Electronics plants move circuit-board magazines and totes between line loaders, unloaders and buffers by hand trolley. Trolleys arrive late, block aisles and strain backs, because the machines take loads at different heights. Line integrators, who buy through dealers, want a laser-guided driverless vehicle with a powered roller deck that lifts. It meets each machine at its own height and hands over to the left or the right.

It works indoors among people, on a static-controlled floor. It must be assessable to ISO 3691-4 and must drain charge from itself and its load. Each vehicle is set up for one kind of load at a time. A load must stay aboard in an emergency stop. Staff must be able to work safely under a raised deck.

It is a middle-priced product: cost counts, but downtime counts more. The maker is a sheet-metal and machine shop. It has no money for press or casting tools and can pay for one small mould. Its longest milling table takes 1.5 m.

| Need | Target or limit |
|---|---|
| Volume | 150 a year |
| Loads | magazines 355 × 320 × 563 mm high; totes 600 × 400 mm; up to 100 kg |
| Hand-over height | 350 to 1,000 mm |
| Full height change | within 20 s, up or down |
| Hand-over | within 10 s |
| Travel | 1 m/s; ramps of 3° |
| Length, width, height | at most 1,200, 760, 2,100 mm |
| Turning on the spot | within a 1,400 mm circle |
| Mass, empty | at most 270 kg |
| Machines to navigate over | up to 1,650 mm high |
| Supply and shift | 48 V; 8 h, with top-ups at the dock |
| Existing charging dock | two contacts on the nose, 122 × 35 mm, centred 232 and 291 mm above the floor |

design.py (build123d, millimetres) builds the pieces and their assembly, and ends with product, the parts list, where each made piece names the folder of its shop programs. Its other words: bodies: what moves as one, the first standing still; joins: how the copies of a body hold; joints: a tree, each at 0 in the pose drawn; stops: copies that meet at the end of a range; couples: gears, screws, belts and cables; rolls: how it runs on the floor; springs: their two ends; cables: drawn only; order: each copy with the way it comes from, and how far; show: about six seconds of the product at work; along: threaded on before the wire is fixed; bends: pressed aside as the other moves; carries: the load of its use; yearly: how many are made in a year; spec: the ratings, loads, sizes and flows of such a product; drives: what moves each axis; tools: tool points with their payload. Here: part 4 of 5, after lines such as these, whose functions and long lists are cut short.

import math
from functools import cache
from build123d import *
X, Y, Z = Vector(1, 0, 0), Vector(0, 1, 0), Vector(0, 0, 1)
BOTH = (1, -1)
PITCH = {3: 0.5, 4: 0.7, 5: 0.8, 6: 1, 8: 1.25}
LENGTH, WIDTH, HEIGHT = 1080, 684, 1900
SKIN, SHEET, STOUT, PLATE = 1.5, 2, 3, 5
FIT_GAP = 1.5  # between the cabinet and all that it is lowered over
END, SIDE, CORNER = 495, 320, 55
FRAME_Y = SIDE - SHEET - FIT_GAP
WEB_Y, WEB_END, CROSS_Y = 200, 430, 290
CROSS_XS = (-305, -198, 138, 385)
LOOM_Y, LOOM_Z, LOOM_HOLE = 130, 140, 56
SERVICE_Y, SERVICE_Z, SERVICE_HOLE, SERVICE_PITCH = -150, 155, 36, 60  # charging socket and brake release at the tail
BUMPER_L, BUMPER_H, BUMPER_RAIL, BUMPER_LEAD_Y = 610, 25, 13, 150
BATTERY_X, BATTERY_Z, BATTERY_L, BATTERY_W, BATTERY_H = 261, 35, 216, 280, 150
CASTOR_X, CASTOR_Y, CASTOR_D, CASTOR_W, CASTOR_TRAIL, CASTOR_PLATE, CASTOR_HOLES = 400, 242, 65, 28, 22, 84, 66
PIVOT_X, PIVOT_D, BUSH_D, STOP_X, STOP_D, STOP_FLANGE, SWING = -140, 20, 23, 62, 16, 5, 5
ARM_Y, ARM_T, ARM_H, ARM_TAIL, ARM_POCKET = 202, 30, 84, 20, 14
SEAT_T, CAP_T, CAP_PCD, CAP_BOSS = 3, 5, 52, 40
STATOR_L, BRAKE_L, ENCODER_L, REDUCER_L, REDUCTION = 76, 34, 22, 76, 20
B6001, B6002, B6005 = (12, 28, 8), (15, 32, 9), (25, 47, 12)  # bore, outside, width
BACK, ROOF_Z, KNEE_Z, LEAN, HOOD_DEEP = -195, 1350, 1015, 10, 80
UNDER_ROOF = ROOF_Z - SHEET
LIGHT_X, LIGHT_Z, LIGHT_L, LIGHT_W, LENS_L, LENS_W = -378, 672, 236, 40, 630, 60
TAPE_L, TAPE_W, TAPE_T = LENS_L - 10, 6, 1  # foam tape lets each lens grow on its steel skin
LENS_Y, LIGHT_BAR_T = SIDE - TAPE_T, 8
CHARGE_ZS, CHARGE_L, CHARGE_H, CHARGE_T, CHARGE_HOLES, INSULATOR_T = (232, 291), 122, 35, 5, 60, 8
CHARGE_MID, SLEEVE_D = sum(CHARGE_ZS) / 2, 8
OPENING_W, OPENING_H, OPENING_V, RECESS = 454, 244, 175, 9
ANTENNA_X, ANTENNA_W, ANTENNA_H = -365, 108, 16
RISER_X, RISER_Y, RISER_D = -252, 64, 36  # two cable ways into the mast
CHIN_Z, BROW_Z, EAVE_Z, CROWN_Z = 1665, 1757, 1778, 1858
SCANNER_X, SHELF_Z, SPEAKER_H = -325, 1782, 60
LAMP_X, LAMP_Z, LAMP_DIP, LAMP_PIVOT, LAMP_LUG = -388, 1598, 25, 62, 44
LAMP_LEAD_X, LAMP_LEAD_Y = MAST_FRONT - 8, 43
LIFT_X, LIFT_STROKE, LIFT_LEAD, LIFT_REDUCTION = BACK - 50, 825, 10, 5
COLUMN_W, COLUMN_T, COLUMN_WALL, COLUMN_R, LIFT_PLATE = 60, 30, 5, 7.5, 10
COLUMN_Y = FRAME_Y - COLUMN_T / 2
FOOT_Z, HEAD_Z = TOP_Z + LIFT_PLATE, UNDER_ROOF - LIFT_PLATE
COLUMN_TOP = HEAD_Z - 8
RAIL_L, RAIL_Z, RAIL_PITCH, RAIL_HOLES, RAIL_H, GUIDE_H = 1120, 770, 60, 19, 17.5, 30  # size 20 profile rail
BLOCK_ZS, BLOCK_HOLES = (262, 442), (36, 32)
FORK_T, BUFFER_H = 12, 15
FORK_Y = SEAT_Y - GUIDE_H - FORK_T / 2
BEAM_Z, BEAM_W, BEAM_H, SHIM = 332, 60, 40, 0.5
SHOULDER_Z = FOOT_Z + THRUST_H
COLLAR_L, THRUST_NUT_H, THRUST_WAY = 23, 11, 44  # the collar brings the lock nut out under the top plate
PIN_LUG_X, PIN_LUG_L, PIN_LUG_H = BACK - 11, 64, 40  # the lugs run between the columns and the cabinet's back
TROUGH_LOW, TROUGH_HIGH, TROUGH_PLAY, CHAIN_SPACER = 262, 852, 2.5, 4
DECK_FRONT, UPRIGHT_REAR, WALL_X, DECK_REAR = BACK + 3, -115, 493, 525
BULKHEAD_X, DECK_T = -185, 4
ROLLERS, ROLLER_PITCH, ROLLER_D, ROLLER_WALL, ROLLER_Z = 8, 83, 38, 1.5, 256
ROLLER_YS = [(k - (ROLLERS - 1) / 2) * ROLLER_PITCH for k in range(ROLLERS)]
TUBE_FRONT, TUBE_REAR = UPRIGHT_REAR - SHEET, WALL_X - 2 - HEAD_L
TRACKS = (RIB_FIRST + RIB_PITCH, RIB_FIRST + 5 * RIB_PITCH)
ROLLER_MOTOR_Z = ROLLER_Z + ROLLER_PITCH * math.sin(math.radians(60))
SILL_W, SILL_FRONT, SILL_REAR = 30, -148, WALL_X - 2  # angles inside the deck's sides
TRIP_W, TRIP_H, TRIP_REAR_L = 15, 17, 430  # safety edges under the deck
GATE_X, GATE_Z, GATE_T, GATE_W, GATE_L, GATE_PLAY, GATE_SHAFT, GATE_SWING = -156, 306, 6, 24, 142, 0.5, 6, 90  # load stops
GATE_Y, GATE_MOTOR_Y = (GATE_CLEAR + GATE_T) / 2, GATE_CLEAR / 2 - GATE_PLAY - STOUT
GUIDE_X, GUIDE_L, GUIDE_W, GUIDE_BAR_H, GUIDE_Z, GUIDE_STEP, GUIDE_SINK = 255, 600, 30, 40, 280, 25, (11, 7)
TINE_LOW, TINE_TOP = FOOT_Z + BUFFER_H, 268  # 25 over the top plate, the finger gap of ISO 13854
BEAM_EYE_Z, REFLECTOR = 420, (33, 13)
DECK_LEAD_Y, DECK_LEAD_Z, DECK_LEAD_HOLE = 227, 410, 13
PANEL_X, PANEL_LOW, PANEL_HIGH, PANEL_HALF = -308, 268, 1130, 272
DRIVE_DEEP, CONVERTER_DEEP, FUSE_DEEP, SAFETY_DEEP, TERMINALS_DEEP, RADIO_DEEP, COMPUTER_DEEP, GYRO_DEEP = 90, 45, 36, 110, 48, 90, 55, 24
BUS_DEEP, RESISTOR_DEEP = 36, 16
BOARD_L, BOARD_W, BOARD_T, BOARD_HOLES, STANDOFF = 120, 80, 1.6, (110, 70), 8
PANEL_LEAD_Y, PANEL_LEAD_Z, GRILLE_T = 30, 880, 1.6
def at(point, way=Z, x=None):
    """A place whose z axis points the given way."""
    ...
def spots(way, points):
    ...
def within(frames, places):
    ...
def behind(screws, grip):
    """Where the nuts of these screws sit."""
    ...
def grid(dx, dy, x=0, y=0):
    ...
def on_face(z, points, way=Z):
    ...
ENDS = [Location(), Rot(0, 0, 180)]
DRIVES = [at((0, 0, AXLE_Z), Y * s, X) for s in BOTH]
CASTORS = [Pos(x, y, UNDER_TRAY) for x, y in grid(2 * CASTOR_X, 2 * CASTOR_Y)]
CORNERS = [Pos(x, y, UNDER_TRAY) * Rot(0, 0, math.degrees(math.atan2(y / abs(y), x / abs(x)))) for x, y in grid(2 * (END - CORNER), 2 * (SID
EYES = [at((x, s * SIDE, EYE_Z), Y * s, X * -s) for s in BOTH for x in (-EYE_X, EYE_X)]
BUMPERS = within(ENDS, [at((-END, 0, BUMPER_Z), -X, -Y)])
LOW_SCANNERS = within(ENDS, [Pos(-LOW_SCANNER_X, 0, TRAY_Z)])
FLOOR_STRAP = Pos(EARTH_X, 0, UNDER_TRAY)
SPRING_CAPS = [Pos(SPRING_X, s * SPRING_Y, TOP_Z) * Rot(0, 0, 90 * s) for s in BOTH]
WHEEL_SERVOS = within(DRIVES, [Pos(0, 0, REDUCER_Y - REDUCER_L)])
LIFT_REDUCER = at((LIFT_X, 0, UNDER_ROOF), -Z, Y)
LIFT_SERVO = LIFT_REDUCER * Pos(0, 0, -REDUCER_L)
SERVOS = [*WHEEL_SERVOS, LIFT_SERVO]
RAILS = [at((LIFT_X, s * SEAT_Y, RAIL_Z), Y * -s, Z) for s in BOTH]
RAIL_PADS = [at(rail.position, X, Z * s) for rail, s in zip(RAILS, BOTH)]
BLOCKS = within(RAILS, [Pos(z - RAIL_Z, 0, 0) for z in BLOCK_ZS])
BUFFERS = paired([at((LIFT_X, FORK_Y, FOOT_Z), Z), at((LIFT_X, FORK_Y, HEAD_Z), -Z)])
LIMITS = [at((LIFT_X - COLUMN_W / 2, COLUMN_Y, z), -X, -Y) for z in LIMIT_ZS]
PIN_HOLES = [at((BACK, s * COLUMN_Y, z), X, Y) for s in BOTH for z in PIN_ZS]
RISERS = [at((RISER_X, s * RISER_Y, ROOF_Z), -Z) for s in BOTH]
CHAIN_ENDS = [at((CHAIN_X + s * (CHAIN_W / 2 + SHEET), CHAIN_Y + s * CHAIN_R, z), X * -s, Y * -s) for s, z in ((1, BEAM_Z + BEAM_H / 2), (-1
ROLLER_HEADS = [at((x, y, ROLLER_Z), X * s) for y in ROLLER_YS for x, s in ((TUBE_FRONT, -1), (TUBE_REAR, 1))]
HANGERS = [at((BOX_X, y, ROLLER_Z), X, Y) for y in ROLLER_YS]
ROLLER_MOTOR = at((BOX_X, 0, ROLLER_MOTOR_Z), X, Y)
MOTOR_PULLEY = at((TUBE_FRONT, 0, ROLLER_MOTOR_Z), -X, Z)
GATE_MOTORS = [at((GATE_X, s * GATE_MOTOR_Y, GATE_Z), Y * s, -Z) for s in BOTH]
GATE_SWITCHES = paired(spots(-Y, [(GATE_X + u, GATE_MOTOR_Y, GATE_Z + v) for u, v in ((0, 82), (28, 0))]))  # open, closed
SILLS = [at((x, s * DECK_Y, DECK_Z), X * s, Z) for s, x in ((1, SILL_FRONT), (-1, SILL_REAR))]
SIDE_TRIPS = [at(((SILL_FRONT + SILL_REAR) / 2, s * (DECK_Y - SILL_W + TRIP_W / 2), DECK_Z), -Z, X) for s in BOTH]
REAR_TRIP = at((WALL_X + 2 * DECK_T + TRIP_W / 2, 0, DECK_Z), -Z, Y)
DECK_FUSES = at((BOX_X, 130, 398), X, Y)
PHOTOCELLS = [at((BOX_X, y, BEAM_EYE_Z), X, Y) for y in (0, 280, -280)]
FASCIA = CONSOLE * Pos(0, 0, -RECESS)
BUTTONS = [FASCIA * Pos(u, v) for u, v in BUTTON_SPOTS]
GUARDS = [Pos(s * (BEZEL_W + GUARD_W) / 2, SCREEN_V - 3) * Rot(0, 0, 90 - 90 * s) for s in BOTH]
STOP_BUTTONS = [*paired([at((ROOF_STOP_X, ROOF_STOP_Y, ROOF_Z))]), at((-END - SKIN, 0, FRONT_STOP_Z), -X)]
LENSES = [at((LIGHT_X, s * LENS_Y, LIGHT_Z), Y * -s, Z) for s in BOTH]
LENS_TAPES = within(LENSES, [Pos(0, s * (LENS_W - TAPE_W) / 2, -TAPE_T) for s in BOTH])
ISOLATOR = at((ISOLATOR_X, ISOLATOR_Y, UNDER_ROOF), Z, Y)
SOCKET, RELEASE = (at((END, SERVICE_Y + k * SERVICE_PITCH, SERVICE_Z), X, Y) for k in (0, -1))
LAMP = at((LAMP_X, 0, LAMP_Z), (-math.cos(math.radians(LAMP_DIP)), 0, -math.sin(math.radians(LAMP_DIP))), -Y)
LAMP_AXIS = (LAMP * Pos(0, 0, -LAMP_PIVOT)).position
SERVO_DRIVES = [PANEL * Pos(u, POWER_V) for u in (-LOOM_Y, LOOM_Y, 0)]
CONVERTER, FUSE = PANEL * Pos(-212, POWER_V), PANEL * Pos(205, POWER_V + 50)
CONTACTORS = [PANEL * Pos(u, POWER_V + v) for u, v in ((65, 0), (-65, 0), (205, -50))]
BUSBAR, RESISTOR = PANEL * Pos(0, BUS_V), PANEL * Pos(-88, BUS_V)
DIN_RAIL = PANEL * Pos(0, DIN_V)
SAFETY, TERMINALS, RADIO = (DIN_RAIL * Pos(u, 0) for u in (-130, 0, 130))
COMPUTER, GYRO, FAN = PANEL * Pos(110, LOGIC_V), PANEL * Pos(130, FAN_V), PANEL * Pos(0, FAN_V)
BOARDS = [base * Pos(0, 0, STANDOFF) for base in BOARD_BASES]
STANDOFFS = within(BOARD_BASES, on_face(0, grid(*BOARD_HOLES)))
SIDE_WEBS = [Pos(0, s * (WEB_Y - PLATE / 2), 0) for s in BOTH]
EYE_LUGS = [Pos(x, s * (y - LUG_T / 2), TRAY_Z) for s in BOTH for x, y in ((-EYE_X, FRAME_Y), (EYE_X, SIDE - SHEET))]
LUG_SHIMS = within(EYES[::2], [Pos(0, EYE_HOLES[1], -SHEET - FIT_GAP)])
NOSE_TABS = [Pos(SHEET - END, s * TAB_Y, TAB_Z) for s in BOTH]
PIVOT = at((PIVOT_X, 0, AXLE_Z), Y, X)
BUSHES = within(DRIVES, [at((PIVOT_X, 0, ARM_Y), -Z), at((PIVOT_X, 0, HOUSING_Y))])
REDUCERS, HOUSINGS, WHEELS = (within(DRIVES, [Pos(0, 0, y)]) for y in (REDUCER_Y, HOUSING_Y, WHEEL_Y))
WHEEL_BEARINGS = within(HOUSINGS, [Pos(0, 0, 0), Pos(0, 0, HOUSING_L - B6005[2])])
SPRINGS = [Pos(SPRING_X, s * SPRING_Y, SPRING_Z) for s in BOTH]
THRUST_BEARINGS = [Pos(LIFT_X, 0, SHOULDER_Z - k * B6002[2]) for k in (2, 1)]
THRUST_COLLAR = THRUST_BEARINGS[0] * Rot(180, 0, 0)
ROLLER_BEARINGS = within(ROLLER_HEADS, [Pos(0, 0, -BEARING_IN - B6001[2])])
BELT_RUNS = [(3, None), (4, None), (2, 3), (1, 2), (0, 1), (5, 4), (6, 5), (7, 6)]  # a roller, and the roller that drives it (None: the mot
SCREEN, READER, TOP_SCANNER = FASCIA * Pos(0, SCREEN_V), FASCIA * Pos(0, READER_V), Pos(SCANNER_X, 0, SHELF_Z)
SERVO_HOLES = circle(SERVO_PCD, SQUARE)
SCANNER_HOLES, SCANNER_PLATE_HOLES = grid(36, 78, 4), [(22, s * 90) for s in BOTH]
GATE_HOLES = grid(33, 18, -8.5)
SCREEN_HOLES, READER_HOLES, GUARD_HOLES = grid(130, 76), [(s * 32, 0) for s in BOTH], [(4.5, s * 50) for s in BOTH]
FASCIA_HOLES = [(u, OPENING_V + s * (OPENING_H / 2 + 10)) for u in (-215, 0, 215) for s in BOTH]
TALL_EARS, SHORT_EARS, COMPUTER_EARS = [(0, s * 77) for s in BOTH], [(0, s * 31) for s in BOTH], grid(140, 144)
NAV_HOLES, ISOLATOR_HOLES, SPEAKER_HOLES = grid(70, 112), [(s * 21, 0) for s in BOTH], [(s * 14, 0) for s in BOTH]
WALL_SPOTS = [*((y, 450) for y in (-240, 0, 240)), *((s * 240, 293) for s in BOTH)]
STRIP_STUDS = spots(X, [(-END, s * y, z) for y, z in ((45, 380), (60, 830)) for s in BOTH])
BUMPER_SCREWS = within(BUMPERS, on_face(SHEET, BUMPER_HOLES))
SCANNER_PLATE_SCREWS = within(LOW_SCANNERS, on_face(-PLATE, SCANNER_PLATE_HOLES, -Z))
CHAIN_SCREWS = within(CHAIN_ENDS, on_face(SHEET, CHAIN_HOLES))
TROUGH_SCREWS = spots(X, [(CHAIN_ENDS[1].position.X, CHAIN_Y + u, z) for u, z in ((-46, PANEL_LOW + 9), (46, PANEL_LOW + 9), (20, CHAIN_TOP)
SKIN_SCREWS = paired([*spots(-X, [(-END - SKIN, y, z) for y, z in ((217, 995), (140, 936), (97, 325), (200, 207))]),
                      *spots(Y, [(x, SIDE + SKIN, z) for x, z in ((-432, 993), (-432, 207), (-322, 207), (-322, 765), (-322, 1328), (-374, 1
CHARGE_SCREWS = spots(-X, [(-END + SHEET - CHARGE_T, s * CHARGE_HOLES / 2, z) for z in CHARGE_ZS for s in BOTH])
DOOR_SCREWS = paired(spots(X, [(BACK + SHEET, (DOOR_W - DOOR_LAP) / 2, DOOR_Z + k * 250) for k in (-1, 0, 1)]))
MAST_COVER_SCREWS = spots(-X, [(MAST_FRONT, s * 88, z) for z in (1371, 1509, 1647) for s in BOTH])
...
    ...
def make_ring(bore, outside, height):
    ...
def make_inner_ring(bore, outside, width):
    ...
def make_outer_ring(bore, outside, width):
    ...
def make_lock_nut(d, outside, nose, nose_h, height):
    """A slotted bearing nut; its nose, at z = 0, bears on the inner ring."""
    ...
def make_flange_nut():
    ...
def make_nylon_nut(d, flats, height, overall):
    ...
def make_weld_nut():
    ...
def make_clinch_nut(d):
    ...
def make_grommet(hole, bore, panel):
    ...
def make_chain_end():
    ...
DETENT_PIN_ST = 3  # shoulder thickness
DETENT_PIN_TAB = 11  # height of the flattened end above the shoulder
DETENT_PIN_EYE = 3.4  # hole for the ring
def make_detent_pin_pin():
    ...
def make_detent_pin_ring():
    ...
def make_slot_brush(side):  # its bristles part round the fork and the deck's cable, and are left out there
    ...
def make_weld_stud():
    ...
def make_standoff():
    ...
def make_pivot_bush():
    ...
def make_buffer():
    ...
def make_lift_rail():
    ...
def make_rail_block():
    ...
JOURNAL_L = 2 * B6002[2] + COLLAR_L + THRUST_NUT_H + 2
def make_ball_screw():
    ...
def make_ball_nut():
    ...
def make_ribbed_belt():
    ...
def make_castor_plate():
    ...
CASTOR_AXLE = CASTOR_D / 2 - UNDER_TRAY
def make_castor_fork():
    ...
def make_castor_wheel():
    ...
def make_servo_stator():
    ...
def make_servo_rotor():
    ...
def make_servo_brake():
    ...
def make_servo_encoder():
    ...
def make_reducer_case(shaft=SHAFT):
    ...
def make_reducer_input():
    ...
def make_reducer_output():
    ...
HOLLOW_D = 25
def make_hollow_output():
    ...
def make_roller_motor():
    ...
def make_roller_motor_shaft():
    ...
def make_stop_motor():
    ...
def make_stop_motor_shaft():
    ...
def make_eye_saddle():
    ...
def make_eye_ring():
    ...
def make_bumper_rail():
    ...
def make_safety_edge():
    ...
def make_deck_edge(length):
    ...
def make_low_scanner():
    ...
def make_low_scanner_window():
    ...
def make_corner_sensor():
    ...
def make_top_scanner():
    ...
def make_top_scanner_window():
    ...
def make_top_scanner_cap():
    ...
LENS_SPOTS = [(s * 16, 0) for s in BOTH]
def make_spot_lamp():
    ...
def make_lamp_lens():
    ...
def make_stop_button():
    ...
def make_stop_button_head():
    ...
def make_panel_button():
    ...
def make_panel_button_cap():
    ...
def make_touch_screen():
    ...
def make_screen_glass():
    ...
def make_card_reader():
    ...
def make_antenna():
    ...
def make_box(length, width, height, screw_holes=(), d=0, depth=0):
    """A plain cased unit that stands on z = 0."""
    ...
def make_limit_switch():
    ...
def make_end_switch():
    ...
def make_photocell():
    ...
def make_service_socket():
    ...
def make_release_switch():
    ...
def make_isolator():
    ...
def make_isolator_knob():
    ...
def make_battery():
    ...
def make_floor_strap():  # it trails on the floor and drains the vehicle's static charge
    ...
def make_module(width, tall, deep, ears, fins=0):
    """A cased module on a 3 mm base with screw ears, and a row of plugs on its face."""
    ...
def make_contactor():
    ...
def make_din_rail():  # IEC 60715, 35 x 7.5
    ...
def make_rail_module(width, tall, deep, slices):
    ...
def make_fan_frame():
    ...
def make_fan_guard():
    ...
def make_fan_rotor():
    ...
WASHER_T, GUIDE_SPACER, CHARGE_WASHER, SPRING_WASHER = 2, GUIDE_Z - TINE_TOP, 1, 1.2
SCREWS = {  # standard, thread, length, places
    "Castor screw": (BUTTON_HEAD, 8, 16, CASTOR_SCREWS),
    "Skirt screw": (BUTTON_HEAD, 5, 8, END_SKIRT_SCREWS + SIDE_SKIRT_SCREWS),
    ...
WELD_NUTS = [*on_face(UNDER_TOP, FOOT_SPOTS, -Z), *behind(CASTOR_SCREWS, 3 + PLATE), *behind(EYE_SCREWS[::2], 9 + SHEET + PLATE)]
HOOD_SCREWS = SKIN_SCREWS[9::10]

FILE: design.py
CLINCHED = {  # by thread: the copy that the nuts are pressed into, and their places
    3: {"Electrical plate-1": behind(STANDOFFS[:4], STOUT)},
    4: {"Electrical plate-1": [*behind(MODULE_SCREWS, 3 + STOUT), *behind(DIN_SCREWS, 1 + STOUT), *behind(FAN_SCREWS, GRILLE_T + 25 + STOUT),
                               *behind(TROUGH_SCREWS, SHEET + CHAIN_SPACER + STOUT), *behind(CHAIN_SCREWS[2:], 2 * SHEET + CHAIN_SPACER + STOUT)],
        "Rear panel-1": behind(DOOR_SCREWS, 2 * SHEET),
        "Upright cover-1": behind(UPRIGHT_SCREWS, STOUT + SHEET),
        "Cabinet shell-1": behind([p for p in SKIN_SCREWS if p not in HOOD_SCREWS], SKIN + SHEET),
        "Hood-1": behind(HOOD_SCREWS, SKIN + SHEET),
        "Left mast half-1": behind(MAST_COVER_SCREWS[::2], SKIN + SHEET),
        "Right mast half-1": behind(MAST_COVER_SCREWS[1::2], SKIN + SHEET),
        "Scanner shelf-1": behind(HEAD_CAP_SCREWS[:2], SHEET + STOUT),
        "Head cap-1": behind(HEAD_CAP_SCREWS[2:], 2 * SHEET)},
    5: {**{f"Scanner plate-{k + 1}": behind(SCANNER_PLATE_SCREWS[2 * k:][:2], PLATE + STOUT) for k in (0, 1)},
        **{f"End skirt-{k + 1}": behind(BUMPER_SCREWS[4 * k:][:4], 2 * SHEET) for k in (0, 1)},
        "Scanner shelf-1": behind(TOP_SCANNER_SCREWS, 5 + STOUT)},
}
BUTTON_NUTS = [*(button * at((0, 0, -wall), -Z) for button, wall in zip(STOP_BUTTONS, (SHEET, SHEET, SHEET + SKIN))), *within([*BUTTONS, SOCKET, RELEASE], [at((0, 0, -SHEET), -Z)])]
CHAIN_SPACERS = [*behind(CHAIN_SCREWS[:2], SHEET), *behind(CHAIN_SCREWS[2:], 2 * SHEET), *behind(TROUGH_SCREWS, SHEET)]
PIN_EYE_Z = DETENT_PIN_ST + DETENT_PIN_TAB - DETENT_PIN_EYE / 2 - 1.5
PIN_EYES = within(PIN_HOLES[1::2], [Pos(0, 0, PIN_EYE_Z)])
CHARGE_SEATS = behind(CHARGE_SCREWS, CHARGE_T + INSULATOR_T)


def roller_belt(roller, driver):
    """The place of the belt that drives a roller: at the front from the motor, at the rear from its neighbour."""
    track = TRACKS[roller % 2]
    if driver is None:
        return at((TUBE_FRONT - track, 0, ROLLER_MOTOR_Z), X, (0, ROLLER_YS[roller], ROLLER_Z - ROLLER_MOTOR_Z))
    return at((TUBE_REAR + track, ROLLER_YS[driver], ROLLER_Z), X, Y * (roller - driver))


def placed(piece, places):
    return [place * piece for place in places]


def screws(name):
    *size, places = SCREWS[name]
    return placed(make_screw(*size), places)


def clinch_nuts(d):
    return placed(make_clinch_nut(d), [place for places in CLINCHED[d].values() for place in places])


if __name__ == "__main__":
    assembly = Compound(children=[
        Location() * make_base_tray(),  # Base tray-1
        Location() * make_rear_tray(),  # Rear tray-1
        *placed(make_side_web(), SIDE_WEBS),  # Side web
        Pos(CROSS_XS[0], 0, 0) * make_front_web(),  # Front web-1
        *placed(make_cross_web(), [Pos(x, 0, 0) for x in CROSS_XS[1:3]]),  # Cross web
        Pos(CROSS_XS[3], 0, 0) * make_rear_web(),  # Rear web-1
        Location() * make_top_plate(),  # Top plate-1
        Location() * make_rear_band(),  # Rear band-1
        *placed(make_eye_lug(), EYE_LUGS),  # Eye lug
        *placed(make_lug_shim(), LUG_SHIMS),  # Lug shim
        *placed(make_nose_tab(), NOSE_TABS),  # Nose tab
        *placed(make_weld_nut(), WELD_NUTS),  # Weld nut
        *placed(make_grommet(LOOM_HOLE, LOOM_HOLE - 6, PLATE), spots(X, [(x - PLATE / 2, s * LOOM_Y, LOOM_Z) for x in CROSS_XS[:3] for s in BOTH])),  # Loom grommet
        at((CROSS_XS[3] - PLATE / 2, SERVICE_Y, SERVICE_Z), X) * make_grommet(SERVICE_HOLE, SERVICE_HOLE - 6, PLATE),  # Service grommet-1
        SOCKET * make_service_socket(),  # Service socket-1
        RELEASE * make_release_switch(),  # Release switch-1
        *placed(make_side_skirt(), ENDS),  # Side skirt
        *placed(make_end_skirt(), ENDS),  # End skirt
        *placed(make_bumper_rail(), BUMPERS),  # Bumper rail
        *placed(make_safety_edge(), BUMPERS),  # Safety edge
        *placed(make_scanner_plate(), LOW_SCANNERS),  # Scanner plate
        *placed(make_grommet(9, 5, 2 * SHEET), within(BUMPERS, [Pos(-BUMPER_LEAD_Y, 0, SHEET) * Rot(X=180)])),  # Bumper grommet
        *placed(make_low_scanner(), LOW_SCANNERS),  # Low scanner
        *placed(make_low_scanner_window(), LOW_SCANNERS),  # Low scanner window
        *placed(make_corner_sensor(), CORNERS),  # Corner sensor
        Location() * make_battery_tray(),  # Battery tray-1
        Pos(BATTERY_X, 0, BATTERY_Z) * make_battery(),  # Battery-1
        Location() * make_battery_strap(),  # Battery strap-1
        FLOOR_STRAP * make_floor_strap(),  # Floor strap-1
        Location() * make_hatch_cover(),  # Hatch cover-1
        *placed(make_eye_saddle(), EYES),  # Eye saddle
        *placed(make_eye_ring(), within(EYES, [Pos(0, 0, 10)])),  # Eye ring
        *placed(make_castor_plate(), CASTORS),  # Castor plate
        *placed(make_castor_fork(), CASTORS),  # Castor fork
        *placed(make_castor_wheel(), within(CASTORS, [at((CASTOR_TRAIL, 0, CASTOR_AXLE), Y)])),  # Castor wheel

        PIVOT * make_pivot_shaft(),  # Pivot shaft-1
        *placed(make_ring(8.4, 30, WASHER_T), within(DRIVES, [Pos(PIVOT_X, 0, PIVOT_HALF)])),  # Pivot washer
        *placed(make_pivot_bush(), BUSHES),  # Pivot bush
        *placed(make_swing_arm(), within(DRIVES, [Pos(0, 0, ARM_Y)])),  # Swing arm
        *placed(make_stop_pin(), within(DRIVES, [Pos(STOP_X, 0, WEB_Y - PLATE)])),  # Stop pin
        *placed(make_spring_seat(), within(SPRINGS, [Pos(0, 0, -SEAT_T)])),  # Spring seat
        *placed(make_wheel_spring(), SPRINGS),  # Wheel spring
        *placed(make_spring_cap(), SPRING_CAPS),  # Spring cap
        *placed(make_reducer_case(), REDUCERS),  # Reducer case
        *placed(make_reducer_input(), WHEEL_SERVOS),  # Reducer input
        *placed(make_reducer_output(), REDUCERS),  # Reducer output
        *placed(make_servo_stator(), SERVOS),  # Servo stator
        *placed(make_servo_rotor(), SERVOS),  # Servo rotor
        *placed(make_servo_brake(), within(SERVOS, [Pos(0, 0, -STATOR_L)])),  # Servo brake
        *placed(make_servo_encoder(), within(SERVOS, [Pos(0, 0, -STATOR_L - BRAKE_L)])),  # Servo encoder
        *placed(make_bearing_housing(), HOUSINGS),  # Bearing housing
        *placed(make_inner_ring(*B6005), WHEEL_BEARINGS),  # Wheel bearing inner ring
        *placed(make_outer_ring(*B6005), WHEEL_BEARINGS),  # Wheel bearing outer ring
        *placed(make_wheel_axle(), HOUSINGS),  # Wheel axle
        *placed(make_axle_spacer(), within(HOUSINGS, [Pos(0, 0, B6005[2])])),  # Axle spacer
        *placed(make_lock_nut(25, 38, 31, 1.5, 10.5), within(HOUSINGS, [at((0, 0, 0), -Z)])),  # Axle nut

        *placed(make_wheel_hub(), WHEELS),  # Wheel hub
        *placed(make_tyre(), WHEELS),  # Tyre

        Location() * make_lift_foot(),  # Lift foot-1
        Location() * make_left_column(),  # Left column-1
        Location() * make_right_column(),  # Right column-1
        *placed(make_column_cap(), [Pos(LIFT_X, s * COLUMN_Y, COLUMN_TOP) for s in BOTH]),  # Column cap
        *placed(make_rail_pad(), RAIL_PADS),  # Rail pad
        *placed(make_column_shim(), [Pos(0, s * (FRAME_Y + FIT_GAP / 2), 0) for s in BOTH]),  # Column shim
        Location() * make_head_plate(),  # Head plate-1
        *placed(make_buffer(), BUFFERS),  # Buffer
        *placed(make_lift_rail(), RAILS),  # Lift rail
        *placed(make_rail_block(), BLOCKS),  # Rail block
        *placed(make_limit_switch(), LIMITS),  # Limit switch
        Pos(LIFT_X, 0, FOOT_Z) * make_thrust_housing(),  # Thrust housing-1
        Pos(LIFT_X, 0, SHOULDER_Z) * make_thrust_cap(),  # Thrust cap-1
        *placed(make_inner_ring(*B6002), THRUST_BEARINGS),  # Thrust bearing inner ring
        *placed(make_outer_ring(*B6002), THRUST_BEARINGS),  # Thrust bearing outer ring
        Pos(LIFT_X, 0, SHOULDER_Z) * make_ball_screw(),  # Ball screw-1
        Pos(LIFT_X, 0, BEAM_Z) * make_ball_nut(),  # Ball nut-1
        THRUST_COLLAR * make_ring(B6002[0], 20, COLLAR_L),  # Thrust collar-1
        THRUST_COLLAR * Pos(0, 0, COLLAR_L) * make_lock_nut(15, 25, 20, 1.5, THRUST_NUT_H),  # Thrust nut-1
        LIFT_REDUCER * make_reducer_case(HOLLOW_D),  # Lift reducer case-1
        LIFT_SERVO * make_reducer_input(),  # Lift reducer input-1
        LIFT_REDUCER * make_hollow_output(),  # Lift reducer output-1
        *placed(make_detent_pin_pin(), PIN_HOLES[1::2]),  # Lock pin
        *placed(make_detent_pin_ring(), within(PIN_EYES, [Rot(X=90) * Pos(0, 0, -PIN_EYE_Z)])),  # Lock pin ring
        *placed(make_pin_lug(), [Location(), Pos(2 * PIN_LUG_X, 0, 0) * Rot(0, 0, 180)]),  # Pin lug
        Pos(LIFT_X, 0, BEAM_Z) * make_lift_beam(),  # Lift beam-1
        *placed(make_beam_shim(), [at((LIFT_X, s * (FORK_Y - (FORK_T + SHIM) / 2), BEAM_Z + BEAM_H / 2), Y, X) for s in BOTH]),  # Beam shim
        Location() * make_chain_trough(),  # Chain trough-1
        *placed(make_chain_end(), CHAIN_ENDS),  # Chain end
        *placed(make_ring(4.3, 8, CHAIN_SPACER), CHAIN_SPACERS),  # Chain spacer
        *placed(make_fork(), [Pos(0, s * FORK_Y, 0) for s in BOTH]),  # Fork

        Location() * make_deck_front(),  # Deck front-1
        at((BULKHEAD_X, DECK_LEAD_Y, DECK_LEAD_Z), X) * make_grommet(DECK_LEAD_HOLE, 9, DECK_T),  # Deck grommet-1
        *placed(make_deck_side(), [Pos(0, s * (SIDE - STOUT / 2), 0) for s in BOTH]),  # Deck side
        *placed(make_sill_angle(), SILLS),  # Sill angle
        *placed(make_deck_edge(SILL_REAR - SILL_FRONT), SIDE_TRIPS),  # Deck side edge
        REAR_TRIP * make_deck_edge(TRIP_REAR_L),  # Deck rear edge-1
        Location() * make_deck_rear(),  # Deck rear-1
        Location() * make_wall_cover(),  # Wall cover-1
        *placed(make_ring(6, 12, DECK_REAR - SHEET - WALL_X - DECK_T), spots(X, [(WALL_X + DECK_T, y, z) for y, z in WALL_SPOTS])),  # Wall boss
        Location() * make_wall_liner(),  # Wall liner-1
        Location() * make_roller_guard(),  # Roller guard-1
        at((WALL_X, 0, BEAM_EYE_Z), -X, Y) * make_box(REFLECTOR[0] - 1, REFLECTOR[1] - 1, 1),  # Reflector-1
        Location() * make_upright_cover(),  # Upright cover-1
        *placed(make_roller_axle(), spots(X, [(AXLE_FRONT, y, ROLLER_Z) for y in ROLLER_YS])),  # Roller axle
        *placed(make_axle_hanger(), HANGERS),  # Axle hanger
        *placed(make_roller_tube(), spots(X, [(TUBE_FRONT, y, ROLLER_Z) for y in ROLLER_YS])),  # Roller tube
        *placed(make_roller_head(), ROLLER_HEADS),  # Roller head
        *placed(make_inner_ring(*B6001), ROLLER_BEARINGS),  # Roller bearing inner ring
        *placed(make_outer_ring(*B6001), ROLLER_BEARINGS),  # Roller bearing outer ring
        *placed(make_ribbed_belt(), [roller_belt(*run) for run in BELT_RUNS]),  # Roller belt
        ROLLER_MOTOR * make_roller_motor(),  # Roller motor-1
        ROLLER_MOTOR * make_roller_motor_shaft(),  # Roller motor shaft-1
        MOTOR_PULLEY * make_motor_pulley(),  # Motor pulley-1
        Location() * make_left_stop_bracket(),  # Left stop bracket-1
        Location() * make_right_stop_bracket(),  # Right stop bracket-1
        *placed(make_stop_motor(), GATE_MOTORS),  # Stop motor
        *placed(make_stop_motor_shaft(), GATE_MOTORS),  # Stop motor shaft
        *placed(make_stop_arm(), [Pos(GATE_X, s * GATE_Y, GATE_Z) for s in BOTH]),  # Stop arm
        *placed(make_end_switch(), GATE_SWITCHES),  # End switch
        *placed(make_nut(8, 13, 4), GATE_SWITCHES),  # End switch nut
        PHOTOCELLS[0] * make_photocell(),  # Photocell-1
        *placed(make_photocell(), PHOTOCELLS[1:]),  # End photocell
        DECK_FUSES * make_module(90, 48, FUSE_DEEP, SHORT_EARS),  # Deck fuse block-1
        Pos(GUIDE_X, 0, GUIDE_Z) * make_guide_bar(),  # Guide bar-1
        *placed(make_ring(6.4, 12, GUIDE_SPACER), [Pos(GUIDE_X, s * FORK_Y, TINE_TOP) for s in BOTH]),  # Guide spacer

        Location() * make_cabinet_shell(),  # Cabinet shell-1
        Location() * make_hood(),  # Hood-1
        Location() * make_roof(),  # Roof-1
        Location() * make_left_skin(),  # Left skin-1
        Location() * make_right_skin(),  # Right skin-1
        *placed(make_side_lens(), LENSES),  # Side lens
        *placed(make_box(TAPE_L, TAPE_W, TAPE_T), LENS_TAPES),  # Lens tape
        *placed(make_box(LENS_L - 20, LENS_W - 10, LIGHT_BAR_T), within(LENSES, [Pos(0, 0, STOUT)])),  # Light bar
        *placed(make_side_inset(), [Pos(0, s * (SIDE + SKIN / 2), 0) for s in BOTH]),  # Side inset
        Location() * make_front_strip(),  # Front strip-1
        *placed(make_weld_stud(), STRIP_STUDS),  # Strip stud
        *placed(make_flange_nut(), within(STRIP_STUDS, [Pos(0, 0, SHEET)])),  # Strip nut
        Location() * make_charging_insulator(),  # Charging insulator-1
        *placed(make_charging_plate(), [at((SHEET - END, 0, z), -X, Y) for z in CHARGE_ZS]),  # Charging plate
        *placed(make_ring(5.3, SLEEVE_D, INSULATOR_T), behind(CHARGE_SCREWS, CHARGE_T)),  # Charging sleeve
        *placed(make_ring(5.3, 15, CHARGE_WASHER), CHARGE_SEATS),  # Charging washer
        *placed(make_ring(5.1, 9.2, SPRING_WASHER), within(CHARGE_SEATS, [Pos(0, 0, CHARGE_WASHER)])),  # Charging spring washer
        *placed(make_nut(5, 8, 4.7), within(CHARGE_SEATS, [Pos(0, 0, CHARGE_WASHER + SPRING_WASHER)])),  # Charging nut
        *placed(make_ring(4, 8, RECESS - SHEET), within([FASCIA], on_face(0, FASCIA_HOLES))),  # Console boss
        FASCIA * Pos(0, 0, (RECESS - SHEET) / 2) * make_console_gasket(),  # Console gasket-1
        FASCIA * make_console_plate(),  # Console plate-1
        SCREEN * make_screen_bezel(),  # Screen bezel-1
        SCREEN * Pos(0, 0, STOUT) * make_touch_screen(),  # Touch screen-1
        SCREEN * Pos(0, 0, STOUT + 4.2) * make_screen_glass(),  # Screen glass-1
        *placed(make_screen_rail(), within([FASCIA], GUARDS)),  # Screen rail
        READER * make_card_reader(),  # Card reader-1
        *placed(make_panel_button(), BUTTONS),  # Panel button
        *placed(make_panel_button_cap(), BUTTONS),  # Panel button cap
        *placed(make_stop_button(), STOP_BUTTONS),  # Stop button
        *placed(make_stop_button_head(), STOP_BUTTONS),  # Stop button head
        *placed(make_nut(22, 27, 6), BUTTON_NUTS),  # Button nut
        Pos(ANTENNA_X, 0, ROOF_Z) * make_antenna(),  # Antenna-1
        at((ANTENNA_X, 0, UNDER_ROOF), -Z) * make_nut(16, 22, 5),  # Antenna nut-1
        *placed(make_grommet(RISER_D, RISER_D - 6, SHEET + LIFT_PLATE), RISERS),  # Mast grommet
        Location() * make_rear_panel(),  # Rear panel-1
        Location() * make_service_door(),  # Service door-1
        Location() * make_slot_brush(1),  # Left brush-1
        Location() * make_slot_brush(-1),  # Right brush-1
        ISOLATOR * make_isolator(),  # Isolator-1
        ISOLATOR * make_isolator_knob(),  # Isolator knob-1

        Location() * make_electrical_plate(),  # Electrical plate-1
        at((PANEL_X, PANEL_LEAD_Y, PANEL_LEAD_Z), X) * make_grommet(16, 12, STOUT),  # Plate grommet-1
        *placed(make_module(50, 140, DRIVE_DEEP, TALL_EARS, 6), SERVO_DRIVES),  # Servo drive
        CONVERTER * make_module(90, 140, CONVERTER_DEEP, TALL_EARS, 9),  # Converter-1
        *placed(make_contactor(), CONTACTORS),  # Contactor
        FUSE * make_module(60, 48, FUSE_DEEP, SHORT_EARS),  # Fuse-1
        BUSBAR * make_module(120, 48, BUS_DEEP, SHORT_EARS),  # Busbar-1
        RESISTOR * make_module(28, 48, RESISTOR_DEEP, SHORT_EARS),  # Precharge resistor-1
        DIN_RAIL * make_din_rail(),  # DIN rail-1
        SAFETY * make_rail_module(90, 100, SAFETY_DEEP, 4),  # Safety controller-1
        TERMINALS * make_rail_module(120, 60, TERMINALS_DEEP, 20),  # Terminal block-1
        RADIO * make_rail_module(60, 100, RADIO_DEEP, 1),  # Radio-1
        COMPUTER * make_module(160, 130, COMPUTER_DEEP, COMPUTER_EARS, 14),  # Computer-1
        GYRO * make_module(50, 48, GYRO_DEEP, SHORT_EARS),  # Gyro-1
        FAN * make_fan_frame(),  # Fan frame-1
        FAN * make_fan_rotor(),  # Fan rotor-1
        FAN * Pos(0, 0, 25) * make_fan_guard(),  # Fan guard-1
        *placed(make_standoff(), STANDOFFS),  # Standoff
        *placed(make_control_board(), BOARDS),  # Control board

        Location() * make_mast_foot(),  # Mast foot-1
        Location() * make_left_mast_half(),  # Left mast half-1
        Location() * make_right_mast_half(),  # Right mast half-1
        Location() * make_scanner_shelf(),  # Scanner shelf-1
        Location() * make_chin(),  # Chin-1
        Pos(LAMP_LEAD_X, LAMP_LEAD_Y, CHIN_Z) * make_grommet(7, 4, SHEET),  # Lamp grommet-1
        Location() * make_mast_cover(),  # Mast cover-1
        Location() * make_head_cap(),  # Head cap-1
        TOP_SCANNER * make_top_scanner(),  # Top scanner-1
        TOP_SCANNER * make_top_scanner_window(),  # Top scanner window-1
        Pos(SCANNER_X, 0, HEIGHT) * make_top_scanner_cap(),  # Top scanner cap-1
        Pos(LAMP_AXIS.X, 0, CHIN_Z + SHEET) * make_box(48, 70, SPEAKER_H, SPEAKER_HOLES, 5, 9),  # Speaker-1
        Pos(LAMP_AXIS.X, 0, CHIN_Z) * make_lamp_bracket(),  # Lamp bracket-1
        LAMP * make_spot_lamp(),  # Spot lamp-1
        *placed(make_lamp_lens(), within([LAMP], on_face(0, LENS_SPOTS))),  # Lamp lens

        *clinch_nuts(3),  # Clinch nut M3
        *clinch_nuts(4),  # Clinch nut M4
        *clinch_nuts(5),  # Clinch nut M5
        *screws("Castor screw"),  # Castor screw
        *screws("Skirt screw"),  # Skirt screw
        *screws("Nose screw"),  # Nose screw
        *screws("Bumper screw"),  # Bumper screw
        *screws("Eye screw"),  # Eye screw
        *screws("Scanner plate screw"),  # Scanner plate screw
        *screws("Low scanner screw"),  # Low scanner screw
        *screws("Sensor screw"),  # Sensor screw
        *screws("Battery screw"),  # Battery screw
        *screws("Earth screw"),  # Earth screw
        *screws("Hatch screw"),  # Hatch screw
        *screws("Spring cap screw"),  # Spring cap screw
        *screws("Stop pin screw"),  # Stop pin screw
        *screws("Pivot screw"),  # Pivot screw
        *screws("Reducer screw"),  # Reducer screw
        *screws("Servo screw"),  # Servo screw
        *screws("Wheel screw"),  # Wheel screw
        *screws("Foot screw"),  # Foot screw
        *screws("Rail screw"),  # Rail screw
        *screws("Block screw"),  # Block screw
        *screws("Beam screw"),  # Beam screw
        *screws("Pin lug screw"),  # Pin lug screw
        *screws("Ball nut screw"),  # Ball nut screw
        *screws("Thrust screw"),  # Thrust screw
        *screws("Lift reducer screw"),  # Lift reducer screw
        *screws("Pulley set screw"),  # Pulley set screw
        *screws("Head plate screw"),  # Head plate screw
        *screws("Chain screw"),  # Chain screw
        *screws("Trough screw"),  # Trough screw
        *screws("Limit switch screw"),  # Limit switch screw
        *screws("Electrical plate screw"),  # Electrical plate screw
        *screws("Module screw"),  # Module screw
        *screws("Deck fuse screw"),  # Deck fuse screw
        *screws("DIN rail screw"),  # DIN rail screw
        *screws("Fan screw"),  # Fan screw
        *screws("Board screw"),  # Board screw
        *screws("Rear panel screw"),  # Rear panel screw
        *screws("Door screw"),  # Door screw
        *screws("Isolator screw"),  # Isolator screw
        *screws("Fork screw"),  # Fork screw
        *screws("Tine screw"),  # Tine screw
        *screws("Axle screw"),  # Axle screw
        *screws("Hanger screw"),  # Hanger screw
        *screws("Deck side screw"),  # Deck side screw
        *screws("Upright screw"),  # Upright screw
        *screws("Wall screw"),  # Wall screw
        *screws("Liner screw"),  # Liner screw
        *screws("Guide screw"),  # Guide screw
        *screws("Stop bracket screw"),  # Stop bracket screw
        *screws("Stop motor screw"),  # Stop motor screw
        *screws("Stop arm set screw"),  # Stop arm set screw
        *screws("Roller motor screw"),  # Roller motor screw
        *screws("Photocell screw"),  # Photocell screw
        *screws("Column screw"),  # Column screw
        *screws("Inset screw"),  # Inset screw
        *screws("Skin screw"),  # Skin screw
        *screws("Insulator screw"),  # Insulator screw
        *screws("Charging screw"),  # Charging screw
        *screws("Console screw"),  # Console screw
        *screws("Screen screw"),  # Screen screw
        *screws("Reader screw"),  # Reader screw
        *screws("Screen rail screw"),  # Screen rail screw
        *screws("Mast screw"),  # Mast screw
        *screws("Mast cover screw"),  # Mast cover screw
        *screws("Head cap screw"),  # Head cap screw
        *screws("Top scanner screw"),  # Top scanner screw
        *screws("Lamp bracket screw"),  # Lamp bracket screw
        *screws("Lamp screw"),  # Lamp screw
        behind([LAMP_BOLT], LAMP_LUG + 2 * SHEET)[0] * make_nylon_nut(6, 10, 5.2, 7),  # Lamp nut-1
    ])


# ---------------------------------------------------------------- Product

DARK, LIGHT, BLUE, BLACK, RED = "#3f4845 paint", "#c9caca paint", "#22aee0 paint", "black plastic", "#d8232a plastic"
S235, S355, DC01, C45, STAINLESS = "mild steel S235", "structural steel S355", "steel DC01", "steel C45", "stainless steel 304"
ALLOY, ALLOY_SHEET, ACETAL = "aluminium 6061-T6", "aluminium 5052-H32", "acetal (POM)"
SIDES = ("left", "right")


def made(material, finish, *names, **more):
    return {name: {"folder": name.lower().replace(" ", "_"), "material": material, "finish": finish, **more} for name in names}


def bought(unit, finish, grams, **more):
    return {"bought": unit, "finish": finish, "grams": grams, **more}


def threads(d, z0, z1, points=((0, 0),), pitch=None, male=False):
    return [{"male": male, "d": d, "pitch": pitch or PITCH[d], "from": [x, y, z0], "to": [x, y, z1]} for x, y in points]


def copies(name, count, group=0):
    """The names of count copies; with a group number, of that run of so many."""
    return [f"{name}-{group * count + k + 1}" for k in range(count)]


def nth(k, *names):
    return [f"{name}-{k + 1}" for name in names]


def one(*names):
    return nth(0, *names)


def every(*names):
    return [copy for name in names for copy in copies(name, len(SCREWS[name][3]))]


def clinched(host):
    """The name and place of each clinch nut in this copy."""
    return [(f"Clinch nut M{d}-{k + 1}", place) for d, hosts in CLINCHED.items()
            for k, (name, place) in enumerate((name, place) for name, places in hosts.items() for place in places) if name == host]


def xyz(vector):
    return [round(v, 3) for v in Vector(vector)]


SERVO = "brushless servo motor 48 V 400 W, 1.27 N m, 3000 rpm, frame 60, with 1.3 N m spring brake and absolute multi-turn safety encoder"
REDUCER = "planetary reducer 20:1, frame 60, 40 N m, sealed"
LIFT_GEAR = "planetary reducer 5:1, frame 60, 16 N m, hollow output shaft 14 with keyway, sealed"
CASTOR = "swivel castor 65 x 28, polyurethane, plate 84 x 84, 120 kg"
PROFILE_RAIL = "profile rail and carriage 20, standard, 1120 long, 17.8 kN"
BALL_SCREW = "ball screw and nut 20 x 10, thread 1110 long, ends machined, 11 kN"
GEAR_MOTOR = "brushless right-angle gear motor 24 V 60 W, 30:1, 100 rpm, 4 N m, with driver, 5 A limit and holding torque at rest"
WORM_MOTOR = "self-locking worm gear motor with D shaft, 24 V 4 W, 8 rpm, 1 N m"
LIFTING_POINT = "bolt-on lifting point 500 kg, hinged ring with clamping spring"
SAFETY_SCANNER = "safety laser scanner 24 V 4 W, 270 degrees, 3 m, with switched protective and warning fields"
NAVIGATION_SCANNER = "navigation laser scanner 24 V 7 W, 360 degrees, 50 m"
STOP_BUTTON = "emergency stop switch with tall red head, 22 mm bush, 24 V, two NC contacts"
PUSH_BUTTON = "push button 22 mm, green, 24 V, 1 NO"
TOUCH_PANEL = "touch panel 4.3 inch, 24 V 3 W"
SPOT_LAMP = "LED warning spot lamp 24 V 6 W, two lenses"
MAIN_SWITCH = "battery isolator switch 48 V 100 A, takes a padlock"
LOCK_PIN = "detent pin 12 x 80 with ring, stainless, 68 kN double shear"
AXIAL_FAN = "axial fan 80 x 80 x 25, 24 V 2 W, 64 m3/h"

PIECES = {
    **made(S235, DARK, "Base tray", "Rear tray", "Side web", "Front web", "Cross web", "Rear web", "Top plate", "Eye lug", "Nose tab", "Battery tray", "Lift foot", "Left column", "Right column",
           "Column cap", "Rail pad", "Deck front", "Deck side", "Sill angle", "Deck rear", "Axle hanger", "Left stop bracket", "Right stop bracket", "Mast foot", "Scanner shelf"),
    **made(DC01, DARK, "Rear band", "Side skirt", "End skirt", "Hatch cover", "Battery strap", "Roller guard", "Wall cover", "Cabinet shell", "Hood", "Roof", "Mast cover", "Head cap",
           "Left mast half", "Right mast half", "Chin", "Lamp bracket"),
    **made(DC01, LIGHT, "Left skin", "Right skin", "Console plate"),
    **made(DC01, BLUE, "Front strip", "Side inset"),
    **made(S355, DARK, "Fork", "Pin lug"),
    **made(S355, "blackened steel", "Stop arm"),
    **made(C45, "blackened steel", "Pivot shaft", "Stop pin", "Spring seat", "Spring cap", "Bearing housing", "Axle spacer", "Thrust housing", "Roller axle"),
    **made(S235, "blackened steel", "Thrust cap"),
    **made(C45, "blackened steel", "Wheel axle", threads=threads(25, *AXLE_THREAD, pitch=AXLE_PITCH, male=True)),
    **made(STAINLESS, "stainless steel", "Beam shim", "Wall liner", "Upright cover", "Roller tube"),
    **made(ALLOY, "aluminium", "Swing arm", "Wheel hub", "Head plate", "Lift beam", "Motor pulley"),
    **made(ALLOY, DARK, "Guide bar"),
    **made(ALLOY_SHEET, "aluminium", "Scanner plate", "Electrical plate", "Chain trough", "Column shim", "Lug shim"),
    **made(ALLOY_SHEET, DARK, "Rear panel", "Service door"),
    **made(ALLOY_SHEET, LIGHT, "Screen bezel"),
    **made(ACETAL, BLACK, "Roller head"),  # the antistatic grade, which earths tube and load through bearing and axle
    **made(ACETAL, BLACK, "Charging insulator"),
    **made("spring steel", "blackened steel", "Wheel spring"),
    **made("TPU", "#2a2c2c plastic", "Tyre"),
    **made("acrylic", "#e8383d plastic", "Side lens"),
    **made("brass C260", "brass", "Charging plate"),
    **made("foam", "#8d9290 rubber", "Console gasket"),  # closed-cell EPDM
    **made("PA12", "#dcdee0 paint", "Screen rail"),
    **made("FR4", "green plastic", "Control board"),
    **{name: {"bought": f"{standard} {'' if standard == 'TAPPING' else 'M'}{d}x{length}"} for name, (standard, d, length, _) in SCREWS.items()},
    **{f"{name} bearing {ring} ring": {"bought": f"BEARING {size}"} for name, size in (("Wheel", 6005), ("Roller", 6001)) for ring in ("inner", "outer")},
    **{f"Thrust bearing {ring} ring": bought("angular contact ball bearing 7002 A, 15 x 32 x 9, sealed, matched for a pair", "steel", grams) for ring, grams in (("inner", 10), ("outer", 20))},
    **{f"Clinch nut M{d}": {"bought": f"CLINCH M{d}"} for d in CLINCHED},  # those in stainless sheet are of the hardened grade
    "Chain end": bought("energy chain 10 x 10 inside, bend radius 48, 690 long, with end brackets", BLACK, 45),
    "Chain spacer": bought("round spacer M4 x 4, bore 4.3, outside 8, aluminium", "aluminium", 0.4),
    "Lock pin": bought(LOCK_PIN, "stainless steel", 92, material=STAINLESS),
    "Lock pin ring": bought(LOCK_PIN, "stainless steel", 3, material=STAINLESS),
    **{f"{side.title()} brush": bought("self-adhesive strip brush, 40 mm nylon bristles in a rubber back, 1138 long", "black rubber", 110, material="rubber") for side in SIDES},
    **{f"{name} grommet": bought(f"cable grommet, hole {hole}, wall {wall}", "black rubber", 1, material="rubber")
       for name, hole, wall in (("Bumper", 9, 4), ("Deck", DECK_LEAD_HOLE, DECK_T), ("Plate", 16, 3), ("Lamp", 7, 2), ("Loom", LOOM_HOLE, PLATE),
                                ("Service", SERVICE_HOLE, PLATE), ("Mast", RISER_D, 12))},
    "End switch nut": {"bought": "ISO4035 M8x1"},
    "Lamp nut": {"bought": "ISO7040 M6"},
    "Charging sleeve": bought("round spacer M5 x 8, bore 5.3, outside 8, brass", "brass", 2, material="brass C360"),  # it takes the screw's preload and the current past the plastic
    "Charging washer": bought("large washer ISO7093 M5, 15 x 1, brass", "brass", 1, material="brass C260"),  # the cable's ring lug on it is not drawn
    "Charging spring washer": bought("spring lock washer M5, DIN 127 B, 5.1 x 9.2 x 1.2", "zinc steel", 0.4),
    "Charging nut": {"bought": "ISO4032 M5", "finish": "brass"},
    "Weld nut": bought("hexagon weld nut DIN 929 M8, steel", DARK, 6, material="steel", threads=threads(8, 0, 6.5)),
    "Wall boss": bought("weld-on threaded bush M6, 12 x 26, steel", DARK, 17, material="steel", threads=threads(6, 0, 26)),
    "Console boss": bought("weld-on threaded bush M4, 8 x 7, steel", DARK, 2, material="steel", threads=threads(4, 0, RECESS - SHEET)),
    "Strip stud": bought("weld stud M4 x 10, ISO 13918 PT, steel 4.8, copper plated", "copper", 1, material="steel", threads=threads(4, 1, 10, male=True)),
    "Strip nut": bought("hexagon flange nut M4, zinc steel", "zinc steel", 1, threads=threads(4, 0, 4.6)),
    "Pivot washer": bought("penny washer M8, 30 x 2, zinc steel", "zinc steel", 10),
    "Guide spacer": bought("round spacer M6 x 12, bore 6.4, outside 12, steel", "blackened steel", 8),
    "Standoff": bought("male-female hexagon standoff M3 x 8 + 6, 5.5 across flats, brass", "brass", 2, threads=threads(3, 0, -6, male=True) + threads(3, STANDOFF, 2)),
    "Pivot bush": bought("flanged plain bush 20 x 23 x 16.5, steel backed PTFE", "bronze", 15),  # sold oversize for an H7 bore, drawn at its nominal size
    "Axle nut": bought("self-locking bearing nut GUK M25 x 1.5", "steel", 40, threads=threads(25, 0, 10.5, pitch=1.5)),
    "Thrust collar": bought("ground sleeve IR 15 x 20 x 23, bearing steel", "steel", 25),
    "Thrust nut": bought("precision lock nut M15 x 1", "blackened steel", 22, threads=threads(15, 0, THRUST_NUT_H, pitch=1)),
    "Buffer": bought("rubber buffer 20 x 15, one stud M6", "black rubber", 12, material="rubber", threads=threads(6, 0, -8, male=True)),
    "Castor plate": bought(CASTOR, "zinc steel", 210),
    "Castor fork": bought(CASTOR, "zinc steel", 240),
    "Castor wheel": bought(CASTOR, BLACK, 150),
    "Servo stator": bought(SERVO, "black paint", 820),
    "Servo rotor": bought(SERVO, "steel", 420),
    "Servo brake": bought(SERVO, "black paint", 450),
    "Servo encoder": bought(SERVO, BLACK, 90),
    **{name: bought(unit, "aluminium", 620, threads=threads(5, 0, -10, SERVO_HOLES) + threads(5, -REDUCER_L, 10 - REDUCER_L, SERVO_HOLES))
       for name, unit in (("Reducer case", REDUCER), ("Lift reducer case", LIFT_GEAR))},
    "Reducer input": bought(REDUCER, "steel", 130),
    "Reducer output": bought(REDUCER, "steel", 450),
    "Lift reducer input": bought(LIFT_GEAR, "steel", 130),
    "Lift reducer output": bought(LIFT_GEAR, "steel", 380),
    "Lift rail": bought(PROFILE_RAIL, "steel", 2460),
    "Rail block": bought(PROFILE_RAIL, "steel", 300, threads=threads(5, GUIDE_H, GUIDE_H - 7, grid(*BLOCK_HOLES))),
    "Ball screw": bought(BALL_SCREW, "steel", 2550, threads=threads(15, -JOURNAL_L, 3 - 2 * B6002[2] - COLLAR_L, pitch=1, male=True)),
    "Ball nut": bought(BALL_SCREW, "steel", 330),
    "Roller belt": bought("elastic ribbed conveyor belt 3PJ, 260 long", "black rubber", 7, material="rubber"),
    "Roller motor": bought(GEAR_MOTOR, "black paint", 900),
    "Roller motor shaft": bought(GEAR_MOTOR, "steel", 35),
    "Stop motor": bought(WORM_MOTOR, "zinc steel", 147, threads=threads(3, 0, -5, GATE_HOLES)),
    "Stop motor shaft": bought(WORM_MOTOR, "steel", 9),
    "Eye saddle": bought(LIFTING_POINT, "#e0da1c paint", 330),
    "Eye ring": bought(LIFTING_POINT, "#e0da1c paint", 290),
    "Bumper rail": bought("aluminium mounting rail 25 x 13 for a safety edge, 610 long", DARK, 170, material="aluminium"),
    "Safety edge": bought("pressure-sensitive safety edge 25 x 45, EPDM, 8k2, 610 long", "#39413e rubber", 400, material="rubber"),
    "Deck side edge": bought("self-adhesive safety edge 15 x 17, TPE, through type with a four-core lead, 639 long", "black rubber", 90, material="rubber"),
    "Deck rear edge": bought("self-adhesive safety edge 15 x 17, TPE, 8k2, 430 long", "black rubber", 60, material="rubber"),
    "Low scanner": bought(SAFETY_SCANNER, BLACK, 380, threads=threads(4, 0, -9, SCANNER_HOLES)),
    "Low scanner window": bought(SAFETY_SCANNER, "#7a1f22 plastic", 40),
    "Top scanner": bought(NAVIGATION_SCANNER, DARK, 760),
    "Top scanner window": bought(NAVIGATION_SCANNER, "#a83a38 plastic", 80),
    "Top scanner cap": bought(NAVIGATION_SCANNER, DARK, 60),
    "Corner sensor": bought("time-of-flight distance sensor 24 V, 1 m, PNP switching output", "#b9bcbc plastic", 25),
    "Photocell": bought("polarised retro-reflective photoelectric sensor 24 V, PNP", BLACK, 40),
    "End photocell": bought("diffuse photoelectric sensor 24 V, PNP, background suppression set to 500 mm", BLACK, 40),
    "End switch": bought("inductive proximity sensor M8 x 1, 30 long, flush, 2 mm, 24 V, PNP", "stainless steel", 12, threads=threads(8, -2.5, 27.5, pitch=1, male=True)),
    "Reflector": bought("self-adhesive reflector 32 x 12", "#202322 plastic", 1),
    "Limit switch": bought("inductive proximity switch 24 V, PNP, flat", "orange plastic", 35),
    "Light bar": bought("LED light bar 24 V 6 W, red, 610 long, self-adhesive face", "white plastic", 160),
    "Lens tape": bought("double-sided acrylic foam tape 6 x 1, 620 long", "grey rubber", 3, material="foam"),
    "Spot lamp": bought(SPOT_LAMP, "#2b3230 paint", 280),
    "Lamp lens": bought(SPOT_LAMP, "#5cc23c plastic", 4),
    "Speaker": bought("voice alarm speaker 24 V 5 W", BLACK, 170, threads=threads(5, 0, 9, SPEAKER_HOLES)),
    "Stop button": bought(STOP_BUTTON, RED, 35, threads=threads(22, 0, -13, pitch=1.5, male=True)),
    "Stop button head": bought(STOP_BUTTON, RED, 15),
    "Panel button": bought(PUSH_BUTTON, "#d4d6d6 plastic", 30, threads=threads(22, 0, -16, pitch=1.5, male=True)),
    "Panel button cap": bought(PUSH_BUTTON, "#74c043 plastic", 3),
    "Button nut": bought("panel nut M22 x 1.5, nylon", BLACK, 2, threads=threads(22, 0, 6, pitch=1.5)),
    "Touch screen": bought(TOUCH_PANEL, "#b4b6b8 plastic", 260, threads=threads(3, 0, 3.8, SCREEN_HOLES)),

    "Screen glass": bought(TOUCH_PANEL, "#eceeef plastic", 10),
    "Card reader": bought("RFID card reader 24 V 1 W, panel mounting", "#dcdee0 plastic", 40, threads=threads(3, 0, 5.5, READER_HOLES)),
    "Antenna": bought("low-profile Wi-Fi antenna 2.4 and 5 GHz, stud M16", "#e4e6e8 plastic", 180, threads=threads(16, 0, -14, pitch=1.5, male=True)),
    "Antenna nut": bought("panel nut M16 x 1.5, brass", "brass", 7, threads=threads(16, 0, 5, pitch=1.5)),
    "Isolator": bought(MAIN_SWITCH, BLACK, 160, threads=threads(4, 0, -8, ISOLATOR_HOLES)),
    "Isolator knob": bought(MAIN_SWITCH, RED, 10),
    "Service socket": bought("charging socket 58 V 30 A with screw cap, 22 mm bush", BLACK, 45, threads=threads(22, 0, -14, pitch=1.5, male=True)),
    "Release switch": bought("panel key switch 22 mm, 24 V, 2 positions, 2 NO and 1 NC", "chrome", 60, threads=threads(22, 0, -16, pitch=1.5, male=True)),
    "Battery": bought("lithium iron phosphate battery 48 V 30 Ah, 1440 Wh, with protection board, thermistor, RS-485 and two handles", "#27476e paint", 15000),
    "Floor strap": bought("antistatic floor strap 25 x 3, 150 long, conductive rubber, with steel eyelet for M5", "black rubber", 14, material="rubber"),
    "Servo drive": bought("servo drive 48 V, 15 A, 45 A peak, 24 V logic supply, CANopen, brake output, safe torque off", "#2c2f31 paint", 550),
    "Converter": bought("DC-DC converter 48 V to 24 V, 300 W", "aluminium", 700),
    "Contactor": bought("DC contactor 48 V 100 A, coil 24 V, with mirror contact", BLACK, 190),
    "Fuse": bought("fuse box 58 V: 60 A for the drives, 30 A each for charging plates and socket, 10 A for the converter", BLACK, 160),
    "Busbar": bought("covered two-pole busbar block 100 A", "grey plastic", 240),
    "Precharge resistor": bought("aluminium-clad resistor 22 ohm 50 W", "aluminium", 45),
    "Deck fuse block": bought("fused terminal block 24 V 10 A: 6.3 A for the roller motor, 2 A for the board", "grey plastic", 130),
    "DIN rail": bought("DIN rail 35 x 7.5, 380 long, zinc steel", "zinc steel", 130),
    "Safety controller": bought("safety controller 24 V 8 W, with speed monitor for three encoders, Ethernet and 10 A relay outputs, clip for DIN rail", "yellow plastic", 450),
    "Terminal block": bought("20 fused distribution terminals 24 V, clip for DIN rail", "grey plastic", 260),
    "Radio": bought("industrial Wi-Fi client and Ethernet switch 24 V 6 W, clip for DIN rail", "#2c2f31 paint", 380),
    "Computer": bought("fanless industrial computer 24 V 25 W", "aluminium", 1400),
    "Gyro": bought("inertial sensor 24 V 1 W, CAN", "#2c2f31 paint", 90),
    "Fan frame": bought(AXIAL_FAN, BLACK, 55),
    "Fan rotor": bought(AXIAL_FAN, BLACK, 30),
    "Fan guard": bought("wire finger guard 80 x 80, zinc steel", "zinc steel", 15),
}

BODIES = {
    "frame": one("Base tray"),
    "carriage": [*one("Lift beam", "Ball nut", "Chain end", "Deck front", "Deck rear", "Wall cover", "Wall liner", "Reflector", "Upright cover", "Roller motor", "Roller guard", "Guide bar",
                      "Deck grommet", "Deck rear edge", "Deck fuse block", "Photocell", "Left stop bracket", "Right stop bracket"),
                 *(copy for k in (0, 1) for copy in nth(k, "Fork", "Pin lug", "Deck side", "Sill angle", "Deck side edge", "Stop motor", "End photocell", "Beam shim", "Guide spacer", "Chain spacer", "Chain screw")),
                 *(nut for nut, _ in clinched("Upright cover-1")), *copies("End switch", 4), *copies("End switch nut", 4),
                 *copies("Rail block", 4), *copies("Wall boss", 5), *copies("Roller axle", ROLLERS), *copies("Axle hanger", ROLLERS), *copies("Roller belt", ROLLERS),
                 *copies("Roller bearing inner ring", 2 * ROLLERS), "Control board-2", *copies("Standoff", 4, 1), *copies("Board screw", 4, 1),
                 *every("Block screw", "Beam screw", "Pin lug screw", "Ball nut screw", "Fork screw", "Tine screw", "Axle screw", "Hanger screw", "Deck side screw", "Upright screw", "Wall screw", "Liner screw",
                        "Guide screw", "Stop bracket screw", "Stop motor screw", "Roller motor screw", "Photocell screw", "Deck fuse screw")],
}
JOINTS = [{"name": "lift", "type": "slide", "on": "frame", "moves": "carriage", "at": [LIFT_X, 0, BEAM_Z], "axis": [0, 0, 1], "range": [0, LIFT_STROKE]}]


def hinge(name, on, point, axis, parts, **more):
    """Adds a body and the hinge of the same name that carries it."""
    BODIES[name] = parts
    JOINTS.append({"name": name, "type": "hinge", "on": on, "moves": name, "at": xyz(point), "axis": xyz(axis), **more})


hinge("ball screw", "frame", (LIFT_X, 0, SHOULDER_Z), Z, [*one("Ball screw", "Thrust collar", "Thrust nut", "Lift reducer output"), *copies("Thrust bearing inner ring", 2)])
hinge("lift rotor", "frame", LIFT_SERVO.position, Z, ["Servo rotor-3", "Lift reducer input-1"])
hinge("isolator", "frame", ISOLATOR.position, Z, one("Isolator knob"), range=[0, 90], holds_by=one("Isolator knob", "Isolator"))
